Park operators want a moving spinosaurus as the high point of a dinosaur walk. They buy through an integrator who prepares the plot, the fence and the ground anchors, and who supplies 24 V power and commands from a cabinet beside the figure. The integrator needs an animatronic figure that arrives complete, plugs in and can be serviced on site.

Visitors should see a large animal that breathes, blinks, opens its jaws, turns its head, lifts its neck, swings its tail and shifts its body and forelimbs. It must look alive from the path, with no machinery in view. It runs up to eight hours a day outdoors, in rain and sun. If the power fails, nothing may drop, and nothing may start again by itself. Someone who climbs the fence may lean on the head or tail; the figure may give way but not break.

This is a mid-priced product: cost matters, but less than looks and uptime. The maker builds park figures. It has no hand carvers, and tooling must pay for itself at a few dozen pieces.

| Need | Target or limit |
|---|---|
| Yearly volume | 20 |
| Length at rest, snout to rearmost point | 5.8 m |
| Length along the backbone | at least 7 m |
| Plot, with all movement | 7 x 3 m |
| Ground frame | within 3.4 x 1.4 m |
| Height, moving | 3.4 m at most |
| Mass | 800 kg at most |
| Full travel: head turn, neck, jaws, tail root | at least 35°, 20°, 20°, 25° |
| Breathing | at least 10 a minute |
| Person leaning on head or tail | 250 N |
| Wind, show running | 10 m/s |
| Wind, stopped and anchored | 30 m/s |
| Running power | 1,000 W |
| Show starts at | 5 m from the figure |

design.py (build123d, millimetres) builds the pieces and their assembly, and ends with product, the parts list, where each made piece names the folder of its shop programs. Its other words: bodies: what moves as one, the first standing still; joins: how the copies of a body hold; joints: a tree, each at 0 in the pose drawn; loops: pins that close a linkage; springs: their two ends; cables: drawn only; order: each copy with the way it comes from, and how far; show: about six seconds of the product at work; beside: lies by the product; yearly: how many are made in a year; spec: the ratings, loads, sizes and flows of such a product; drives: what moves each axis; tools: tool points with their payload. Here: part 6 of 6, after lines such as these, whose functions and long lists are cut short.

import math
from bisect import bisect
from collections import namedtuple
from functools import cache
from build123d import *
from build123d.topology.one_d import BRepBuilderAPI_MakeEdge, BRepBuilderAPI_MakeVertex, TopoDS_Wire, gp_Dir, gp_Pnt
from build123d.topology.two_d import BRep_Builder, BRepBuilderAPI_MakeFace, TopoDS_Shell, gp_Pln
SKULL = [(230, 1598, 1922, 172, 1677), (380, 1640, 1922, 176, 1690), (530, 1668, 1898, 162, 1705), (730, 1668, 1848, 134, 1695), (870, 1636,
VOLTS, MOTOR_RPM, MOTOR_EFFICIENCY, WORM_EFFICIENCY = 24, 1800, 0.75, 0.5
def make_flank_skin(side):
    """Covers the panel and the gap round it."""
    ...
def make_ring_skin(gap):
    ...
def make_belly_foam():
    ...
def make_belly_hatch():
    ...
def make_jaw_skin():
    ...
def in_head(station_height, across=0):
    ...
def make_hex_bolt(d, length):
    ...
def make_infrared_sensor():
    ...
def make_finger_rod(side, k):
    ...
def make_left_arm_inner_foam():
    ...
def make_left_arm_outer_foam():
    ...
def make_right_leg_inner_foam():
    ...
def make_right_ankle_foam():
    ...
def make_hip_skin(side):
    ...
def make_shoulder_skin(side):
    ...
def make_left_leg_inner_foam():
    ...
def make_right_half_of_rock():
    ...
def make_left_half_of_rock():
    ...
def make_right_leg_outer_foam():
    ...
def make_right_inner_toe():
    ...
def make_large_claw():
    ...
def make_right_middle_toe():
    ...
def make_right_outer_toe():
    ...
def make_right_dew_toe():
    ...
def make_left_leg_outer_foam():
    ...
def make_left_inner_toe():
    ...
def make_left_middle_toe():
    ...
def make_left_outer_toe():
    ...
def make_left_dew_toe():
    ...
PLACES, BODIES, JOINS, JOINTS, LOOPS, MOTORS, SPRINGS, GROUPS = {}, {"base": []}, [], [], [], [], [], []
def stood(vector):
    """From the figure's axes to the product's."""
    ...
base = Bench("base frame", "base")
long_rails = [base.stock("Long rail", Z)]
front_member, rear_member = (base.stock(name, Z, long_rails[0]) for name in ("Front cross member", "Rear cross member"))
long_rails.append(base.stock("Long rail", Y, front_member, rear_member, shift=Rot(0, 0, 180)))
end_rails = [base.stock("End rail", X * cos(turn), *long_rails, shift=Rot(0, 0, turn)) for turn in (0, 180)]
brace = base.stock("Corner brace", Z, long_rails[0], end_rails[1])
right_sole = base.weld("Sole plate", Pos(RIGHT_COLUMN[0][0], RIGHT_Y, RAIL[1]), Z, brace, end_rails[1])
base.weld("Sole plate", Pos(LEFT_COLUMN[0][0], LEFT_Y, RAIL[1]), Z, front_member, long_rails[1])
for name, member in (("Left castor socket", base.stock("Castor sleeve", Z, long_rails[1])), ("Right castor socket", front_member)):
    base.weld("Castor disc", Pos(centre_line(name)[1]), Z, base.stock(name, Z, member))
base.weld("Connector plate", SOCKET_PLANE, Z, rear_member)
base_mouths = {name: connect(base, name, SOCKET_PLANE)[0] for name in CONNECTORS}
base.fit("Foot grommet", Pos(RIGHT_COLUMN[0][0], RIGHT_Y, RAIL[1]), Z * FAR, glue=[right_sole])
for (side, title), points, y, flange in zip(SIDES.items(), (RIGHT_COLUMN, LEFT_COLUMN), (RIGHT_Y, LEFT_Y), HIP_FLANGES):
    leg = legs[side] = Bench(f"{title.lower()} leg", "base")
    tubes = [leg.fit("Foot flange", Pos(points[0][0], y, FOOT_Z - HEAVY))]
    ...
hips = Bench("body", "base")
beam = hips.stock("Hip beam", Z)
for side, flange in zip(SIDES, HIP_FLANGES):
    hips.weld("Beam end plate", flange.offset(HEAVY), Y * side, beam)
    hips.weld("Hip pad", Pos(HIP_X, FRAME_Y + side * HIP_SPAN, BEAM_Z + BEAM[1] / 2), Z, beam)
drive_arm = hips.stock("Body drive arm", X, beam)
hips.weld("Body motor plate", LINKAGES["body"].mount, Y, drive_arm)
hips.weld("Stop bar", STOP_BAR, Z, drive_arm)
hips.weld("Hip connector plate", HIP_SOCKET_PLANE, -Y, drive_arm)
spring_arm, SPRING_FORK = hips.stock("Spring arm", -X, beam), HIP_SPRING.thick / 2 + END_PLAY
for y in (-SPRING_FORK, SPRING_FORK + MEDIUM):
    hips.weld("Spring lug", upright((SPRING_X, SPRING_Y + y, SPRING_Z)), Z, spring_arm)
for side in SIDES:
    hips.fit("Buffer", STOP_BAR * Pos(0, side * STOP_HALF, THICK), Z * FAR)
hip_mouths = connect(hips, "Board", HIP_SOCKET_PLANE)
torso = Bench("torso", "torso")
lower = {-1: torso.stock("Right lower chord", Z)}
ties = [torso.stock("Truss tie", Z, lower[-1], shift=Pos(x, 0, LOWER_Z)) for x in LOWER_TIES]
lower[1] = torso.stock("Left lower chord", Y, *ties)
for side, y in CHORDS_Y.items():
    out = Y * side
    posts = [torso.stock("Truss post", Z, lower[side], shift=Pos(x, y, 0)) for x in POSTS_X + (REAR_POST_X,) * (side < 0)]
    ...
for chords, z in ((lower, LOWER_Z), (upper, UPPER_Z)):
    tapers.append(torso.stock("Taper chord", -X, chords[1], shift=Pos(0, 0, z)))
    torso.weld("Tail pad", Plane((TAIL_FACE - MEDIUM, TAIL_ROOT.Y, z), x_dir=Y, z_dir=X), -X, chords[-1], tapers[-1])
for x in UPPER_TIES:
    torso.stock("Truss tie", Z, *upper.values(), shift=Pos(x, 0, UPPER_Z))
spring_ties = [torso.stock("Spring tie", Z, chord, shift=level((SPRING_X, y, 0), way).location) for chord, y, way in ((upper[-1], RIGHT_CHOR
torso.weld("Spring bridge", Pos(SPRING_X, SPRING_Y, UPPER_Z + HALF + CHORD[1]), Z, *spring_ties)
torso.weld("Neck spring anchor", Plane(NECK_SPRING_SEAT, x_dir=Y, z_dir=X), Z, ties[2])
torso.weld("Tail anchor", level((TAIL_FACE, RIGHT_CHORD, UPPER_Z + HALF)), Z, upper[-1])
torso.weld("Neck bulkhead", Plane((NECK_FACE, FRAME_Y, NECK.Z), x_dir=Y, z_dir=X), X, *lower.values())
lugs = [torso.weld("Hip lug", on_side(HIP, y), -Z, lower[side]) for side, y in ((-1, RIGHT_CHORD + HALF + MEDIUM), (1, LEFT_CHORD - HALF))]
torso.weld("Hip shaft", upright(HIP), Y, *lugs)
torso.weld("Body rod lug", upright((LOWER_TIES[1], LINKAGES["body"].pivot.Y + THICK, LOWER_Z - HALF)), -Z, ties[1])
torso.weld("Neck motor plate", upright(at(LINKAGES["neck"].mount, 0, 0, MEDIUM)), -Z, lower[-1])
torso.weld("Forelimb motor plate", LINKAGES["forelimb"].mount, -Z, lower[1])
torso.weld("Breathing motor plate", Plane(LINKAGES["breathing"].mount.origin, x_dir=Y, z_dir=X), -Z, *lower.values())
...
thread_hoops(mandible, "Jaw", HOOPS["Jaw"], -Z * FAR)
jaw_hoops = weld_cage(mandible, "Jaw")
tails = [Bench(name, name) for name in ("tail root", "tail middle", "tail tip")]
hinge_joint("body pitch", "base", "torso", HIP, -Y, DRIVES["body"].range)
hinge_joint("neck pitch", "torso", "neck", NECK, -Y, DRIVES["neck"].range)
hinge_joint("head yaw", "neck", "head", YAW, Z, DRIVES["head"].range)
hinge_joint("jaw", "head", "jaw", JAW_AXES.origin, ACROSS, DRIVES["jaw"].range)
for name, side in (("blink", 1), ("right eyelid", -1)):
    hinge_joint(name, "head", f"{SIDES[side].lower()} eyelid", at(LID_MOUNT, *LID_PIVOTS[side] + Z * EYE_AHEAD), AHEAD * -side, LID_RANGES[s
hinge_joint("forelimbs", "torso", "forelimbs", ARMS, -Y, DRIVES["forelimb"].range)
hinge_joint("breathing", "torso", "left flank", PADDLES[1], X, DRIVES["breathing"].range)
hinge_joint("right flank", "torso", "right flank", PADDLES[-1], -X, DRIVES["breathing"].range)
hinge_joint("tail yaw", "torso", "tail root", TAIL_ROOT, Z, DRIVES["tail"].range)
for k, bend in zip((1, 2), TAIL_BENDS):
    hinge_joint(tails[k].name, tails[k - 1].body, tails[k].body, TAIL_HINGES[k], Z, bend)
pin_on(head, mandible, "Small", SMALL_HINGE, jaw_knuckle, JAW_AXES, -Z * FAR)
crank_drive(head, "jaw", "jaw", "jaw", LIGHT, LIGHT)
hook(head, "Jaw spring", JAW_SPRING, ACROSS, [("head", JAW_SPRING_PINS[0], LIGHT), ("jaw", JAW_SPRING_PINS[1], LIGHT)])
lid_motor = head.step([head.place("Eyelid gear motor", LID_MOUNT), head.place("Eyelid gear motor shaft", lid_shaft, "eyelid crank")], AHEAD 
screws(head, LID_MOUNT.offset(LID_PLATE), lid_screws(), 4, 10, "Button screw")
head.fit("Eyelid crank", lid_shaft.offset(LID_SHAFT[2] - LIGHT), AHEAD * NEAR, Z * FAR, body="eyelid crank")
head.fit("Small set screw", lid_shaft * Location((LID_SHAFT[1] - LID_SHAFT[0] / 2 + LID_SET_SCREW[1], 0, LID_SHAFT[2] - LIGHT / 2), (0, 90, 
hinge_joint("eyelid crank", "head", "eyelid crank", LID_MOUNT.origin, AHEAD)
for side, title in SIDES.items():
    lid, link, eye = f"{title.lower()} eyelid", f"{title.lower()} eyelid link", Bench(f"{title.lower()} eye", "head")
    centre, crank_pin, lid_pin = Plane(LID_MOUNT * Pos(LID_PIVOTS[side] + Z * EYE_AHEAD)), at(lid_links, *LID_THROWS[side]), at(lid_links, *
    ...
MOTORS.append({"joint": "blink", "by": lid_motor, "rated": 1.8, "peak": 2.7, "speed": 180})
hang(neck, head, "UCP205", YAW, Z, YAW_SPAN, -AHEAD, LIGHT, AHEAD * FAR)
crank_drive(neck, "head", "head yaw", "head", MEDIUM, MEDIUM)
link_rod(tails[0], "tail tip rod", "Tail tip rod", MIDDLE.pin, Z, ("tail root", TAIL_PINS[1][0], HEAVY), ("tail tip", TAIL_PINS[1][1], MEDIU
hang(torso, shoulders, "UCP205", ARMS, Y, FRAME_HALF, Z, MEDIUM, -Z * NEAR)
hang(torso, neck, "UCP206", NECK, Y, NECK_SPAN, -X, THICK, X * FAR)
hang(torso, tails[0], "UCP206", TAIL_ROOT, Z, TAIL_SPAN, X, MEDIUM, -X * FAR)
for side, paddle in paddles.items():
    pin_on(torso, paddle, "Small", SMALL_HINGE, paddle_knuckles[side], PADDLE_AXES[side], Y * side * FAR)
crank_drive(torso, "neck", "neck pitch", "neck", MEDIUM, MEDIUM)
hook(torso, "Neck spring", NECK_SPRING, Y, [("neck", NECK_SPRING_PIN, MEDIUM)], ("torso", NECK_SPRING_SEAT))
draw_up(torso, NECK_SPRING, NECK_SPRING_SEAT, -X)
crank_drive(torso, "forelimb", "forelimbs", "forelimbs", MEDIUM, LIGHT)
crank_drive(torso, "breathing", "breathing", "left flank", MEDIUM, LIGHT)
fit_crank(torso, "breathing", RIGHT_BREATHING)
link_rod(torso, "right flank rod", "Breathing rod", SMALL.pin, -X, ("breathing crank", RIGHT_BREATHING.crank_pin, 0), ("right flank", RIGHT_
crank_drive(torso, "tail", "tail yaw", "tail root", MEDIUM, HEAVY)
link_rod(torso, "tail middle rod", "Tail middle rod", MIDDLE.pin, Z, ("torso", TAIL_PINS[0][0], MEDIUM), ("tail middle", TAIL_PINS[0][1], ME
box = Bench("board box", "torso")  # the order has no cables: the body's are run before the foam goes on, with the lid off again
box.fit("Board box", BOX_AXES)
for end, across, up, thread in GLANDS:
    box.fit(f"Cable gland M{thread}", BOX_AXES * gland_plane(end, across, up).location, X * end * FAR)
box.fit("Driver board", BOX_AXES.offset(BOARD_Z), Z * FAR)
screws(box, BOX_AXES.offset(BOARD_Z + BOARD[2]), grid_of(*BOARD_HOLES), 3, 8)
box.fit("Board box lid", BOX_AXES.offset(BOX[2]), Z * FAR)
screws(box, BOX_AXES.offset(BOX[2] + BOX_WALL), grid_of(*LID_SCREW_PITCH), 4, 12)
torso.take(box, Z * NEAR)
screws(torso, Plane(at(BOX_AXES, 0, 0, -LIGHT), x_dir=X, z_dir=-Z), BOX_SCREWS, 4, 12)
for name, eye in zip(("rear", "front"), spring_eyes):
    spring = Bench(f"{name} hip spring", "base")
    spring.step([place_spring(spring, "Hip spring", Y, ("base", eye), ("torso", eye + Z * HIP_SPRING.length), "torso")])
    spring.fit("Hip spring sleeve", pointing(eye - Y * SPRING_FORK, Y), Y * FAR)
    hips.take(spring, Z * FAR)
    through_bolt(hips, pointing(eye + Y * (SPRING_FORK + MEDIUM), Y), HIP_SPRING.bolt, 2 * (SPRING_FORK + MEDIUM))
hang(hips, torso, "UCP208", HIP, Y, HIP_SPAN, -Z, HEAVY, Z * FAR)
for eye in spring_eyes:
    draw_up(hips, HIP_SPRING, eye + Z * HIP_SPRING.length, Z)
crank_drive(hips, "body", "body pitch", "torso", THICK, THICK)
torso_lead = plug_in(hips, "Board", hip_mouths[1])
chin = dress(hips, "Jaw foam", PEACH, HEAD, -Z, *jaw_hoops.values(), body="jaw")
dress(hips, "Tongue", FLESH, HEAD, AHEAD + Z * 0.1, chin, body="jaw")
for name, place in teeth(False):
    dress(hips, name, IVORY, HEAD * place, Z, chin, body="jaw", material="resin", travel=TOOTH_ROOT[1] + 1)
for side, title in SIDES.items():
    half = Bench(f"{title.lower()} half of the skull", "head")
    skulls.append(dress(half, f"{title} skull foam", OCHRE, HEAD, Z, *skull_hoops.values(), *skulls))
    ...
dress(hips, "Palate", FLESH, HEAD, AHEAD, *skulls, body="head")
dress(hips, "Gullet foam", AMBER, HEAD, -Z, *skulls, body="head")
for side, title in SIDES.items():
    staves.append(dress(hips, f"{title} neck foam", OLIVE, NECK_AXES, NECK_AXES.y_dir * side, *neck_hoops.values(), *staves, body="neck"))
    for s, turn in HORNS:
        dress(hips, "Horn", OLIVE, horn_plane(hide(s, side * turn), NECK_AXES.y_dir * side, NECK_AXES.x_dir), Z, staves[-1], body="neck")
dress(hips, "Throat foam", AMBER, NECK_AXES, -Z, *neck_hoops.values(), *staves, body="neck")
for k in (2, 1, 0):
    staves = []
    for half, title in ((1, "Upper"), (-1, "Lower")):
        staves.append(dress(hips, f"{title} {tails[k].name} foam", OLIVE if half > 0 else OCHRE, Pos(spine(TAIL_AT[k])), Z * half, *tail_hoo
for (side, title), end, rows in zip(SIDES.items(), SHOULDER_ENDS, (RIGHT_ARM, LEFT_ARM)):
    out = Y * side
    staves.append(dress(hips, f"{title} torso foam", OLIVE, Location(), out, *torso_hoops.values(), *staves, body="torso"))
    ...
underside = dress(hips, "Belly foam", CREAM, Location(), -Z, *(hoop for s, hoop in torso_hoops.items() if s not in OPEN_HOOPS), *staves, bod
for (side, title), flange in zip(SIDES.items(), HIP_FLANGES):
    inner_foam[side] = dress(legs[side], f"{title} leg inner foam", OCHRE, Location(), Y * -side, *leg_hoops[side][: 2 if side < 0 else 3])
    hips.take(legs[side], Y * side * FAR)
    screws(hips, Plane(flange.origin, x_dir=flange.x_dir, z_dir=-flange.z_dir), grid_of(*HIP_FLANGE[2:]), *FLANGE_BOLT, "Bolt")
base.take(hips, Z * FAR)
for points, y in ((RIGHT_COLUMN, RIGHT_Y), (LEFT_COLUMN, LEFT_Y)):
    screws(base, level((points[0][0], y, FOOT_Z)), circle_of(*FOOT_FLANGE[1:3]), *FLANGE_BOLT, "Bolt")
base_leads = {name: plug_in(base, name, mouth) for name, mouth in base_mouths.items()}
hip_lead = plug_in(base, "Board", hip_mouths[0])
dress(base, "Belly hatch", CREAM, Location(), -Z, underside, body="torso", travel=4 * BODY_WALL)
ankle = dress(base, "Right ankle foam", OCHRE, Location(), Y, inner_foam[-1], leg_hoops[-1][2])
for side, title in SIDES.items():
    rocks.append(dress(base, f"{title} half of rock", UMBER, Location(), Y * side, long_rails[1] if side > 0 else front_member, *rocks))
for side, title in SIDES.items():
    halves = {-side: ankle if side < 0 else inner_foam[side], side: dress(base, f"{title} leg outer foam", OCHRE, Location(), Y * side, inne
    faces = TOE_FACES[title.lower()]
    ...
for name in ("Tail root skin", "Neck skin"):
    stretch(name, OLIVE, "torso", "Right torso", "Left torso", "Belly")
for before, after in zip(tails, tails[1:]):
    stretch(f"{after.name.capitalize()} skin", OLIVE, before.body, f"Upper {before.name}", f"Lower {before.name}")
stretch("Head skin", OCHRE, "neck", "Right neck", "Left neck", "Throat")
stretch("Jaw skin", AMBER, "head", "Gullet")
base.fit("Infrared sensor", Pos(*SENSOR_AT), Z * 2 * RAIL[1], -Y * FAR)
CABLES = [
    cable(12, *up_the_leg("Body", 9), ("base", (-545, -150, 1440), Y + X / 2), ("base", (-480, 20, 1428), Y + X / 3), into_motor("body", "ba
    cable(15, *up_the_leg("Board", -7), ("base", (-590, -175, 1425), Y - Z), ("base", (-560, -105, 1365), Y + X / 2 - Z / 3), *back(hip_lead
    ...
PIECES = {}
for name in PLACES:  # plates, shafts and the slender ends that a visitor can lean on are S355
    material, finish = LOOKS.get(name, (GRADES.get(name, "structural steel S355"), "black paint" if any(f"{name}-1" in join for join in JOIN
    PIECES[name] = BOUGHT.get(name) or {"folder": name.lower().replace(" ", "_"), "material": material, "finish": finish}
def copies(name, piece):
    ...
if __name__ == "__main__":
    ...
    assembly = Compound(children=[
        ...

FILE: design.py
        *copies("Left finger rod 3", make_finger_rod(1, 3)),  # Left finger rod 3
        *copies("Left arm inner foam", make_left_arm_inner_foam()),  # Left arm inner foam
        *copies("Left arm outer foam", make_left_arm_outer_foam()),  # Left arm outer foam
        *copies("Belly foam", make_belly_foam()),  # Belly foam
        *copies("Belly hatch", make_belly_hatch()),  # Belly hatch
        *copies("Right leg inner foam", make_right_leg_inner_foam()),  # Right leg inner foam
        *copies("Right ankle foam", make_right_ankle_foam()),  # Right ankle foam
        *copies("Bolt M16x30", make_hex_bolt(16, 30)),  # Bolt M16x30
        *copies("Left leg inner foam", make_left_leg_inner_foam()),  # Left leg inner foam
        *copies("Right half of rock", make_right_half_of_rock()),  # Right half of rock
        *copies("Left half of rock", make_left_half_of_rock()),  # Left half of rock
        *copies("Right leg outer foam", make_right_leg_outer_foam()),  # Right leg outer foam
        *copies("Right inner toe", make_right_inner_toe()),  # Right inner toe
        *copies("Large claw", make_large_claw()),  # Large claw
        *copies("Right middle toe", make_right_middle_toe()),  # Right middle toe
        *copies("Right outer toe", make_right_outer_toe()),  # Right outer toe
        *copies("Right dew toe", make_right_dew_toe()),  # Right dew toe
        *copies("Left leg outer foam", make_left_leg_outer_foam()),  # Left leg outer foam
        *copies("Left inner toe", make_left_inner_toe()),  # Left inner toe
        *copies("Left middle toe", make_left_middle_toe()),  # Left middle toe
        *copies("Left outer toe", make_left_outer_toe()),  # Left outer toe
        *copies("Left dew toe", make_left_dew_toe()),  # Left dew toe
        *copies("Right hip skin", make_hip_skin(-1)),  # Right hip skin
        *copies("Right shoulder skin", make_shoulder_skin(-1)),  # Right shoulder skin
        *copies("Right flank skin", make_flank_skin(-1)),  # Right flank skin
        *copies("Left hip skin", make_hip_skin(1)),  # Left hip skin
        *copies("Left shoulder skin", make_shoulder_skin(1)),  # Left shoulder skin
        *copies("Left flank skin", make_flank_skin(1)),  # Left flank skin
        *copies("Tail root skin", make_ring_skin("tail root")),  # Tail root skin
        *copies("Tail middle skin", make_ring_skin("tail middle")),  # Tail middle skin
        *copies("Tail tip skin", make_ring_skin("tail tip")),  # Tail tip skin
        *copies("Neck skin", make_ring_skin("neck")),  # Neck skin
        *copies("Head skin", make_ring_skin("head")),  # Head skin
        *copies("Jaw skin", make_jaw_skin()),  # Jaw skin
        *copies("Infrared sensor", make_infrared_sensor()),  # Infrared sensor
    ])

product = {
    "name": "Animatronic spinosaurus",
    "yearly": 20,
    "pieces": PIECES,
    "bodies": BODIES,
    "joins": JOINS,
    "joints": JOINTS,
    "loops": LOOPS,
    "drives": MOTORS,
    "tools": [{"on": "Left skull foam-1", "at": stood(in_head((SKULL[-1][0], SKULL[-1][4]))), "payload_kg": 0}],  # the snout, which carries nothing
    "springs": SPRINGS,
    "cables": CABLES,
    "order": GROUPS + base.steps,
    "beside": ["Infrared sensor-1"],
    "show": [  # two breaths to each round
        {"move": {"body pitch": 2.8, "neck pitch": 12, "head yaw": 20, "jaw": 25, "forelimbs": 12, "breathing": 3.5, "tail yaw": 15}, "seconds": 2.7},
        {"move": {"body pitch": 3.4, "neck pitch": 6, "head yaw": 10, "jaw": 12.5, "blink": 75, "forelimbs": 6, "breathing": 1.8, "tail yaw": 7.5}, "seconds": 1.35},
        {"move": {"body pitch": 4, "neck pitch": 0, "head yaw": 0, "jaw": 0, "blink": 0, "forelimbs": 0, "breathing": 0, "tail yaw": 0}, "seconds": 1.35},
        {"move": {"body pitch": 2.8, "neck pitch": -12, "head yaw": -20, "jaw": 25, "forelimbs": -12, "breathing": 3.5, "tail yaw": -15}, "seconds": 2.7},
        {"move": {"body pitch": 0, "neck pitch": 0, "head yaw": 0, "jaw": 0, "forelimbs": 0, "breathing": 0, "tail yaw": 0}, "seconds": 2.7},
    ],
    "spec": {"grams": 690000, "volts": VOLTS, "watts": 1000, "use": "outdoor"},
}
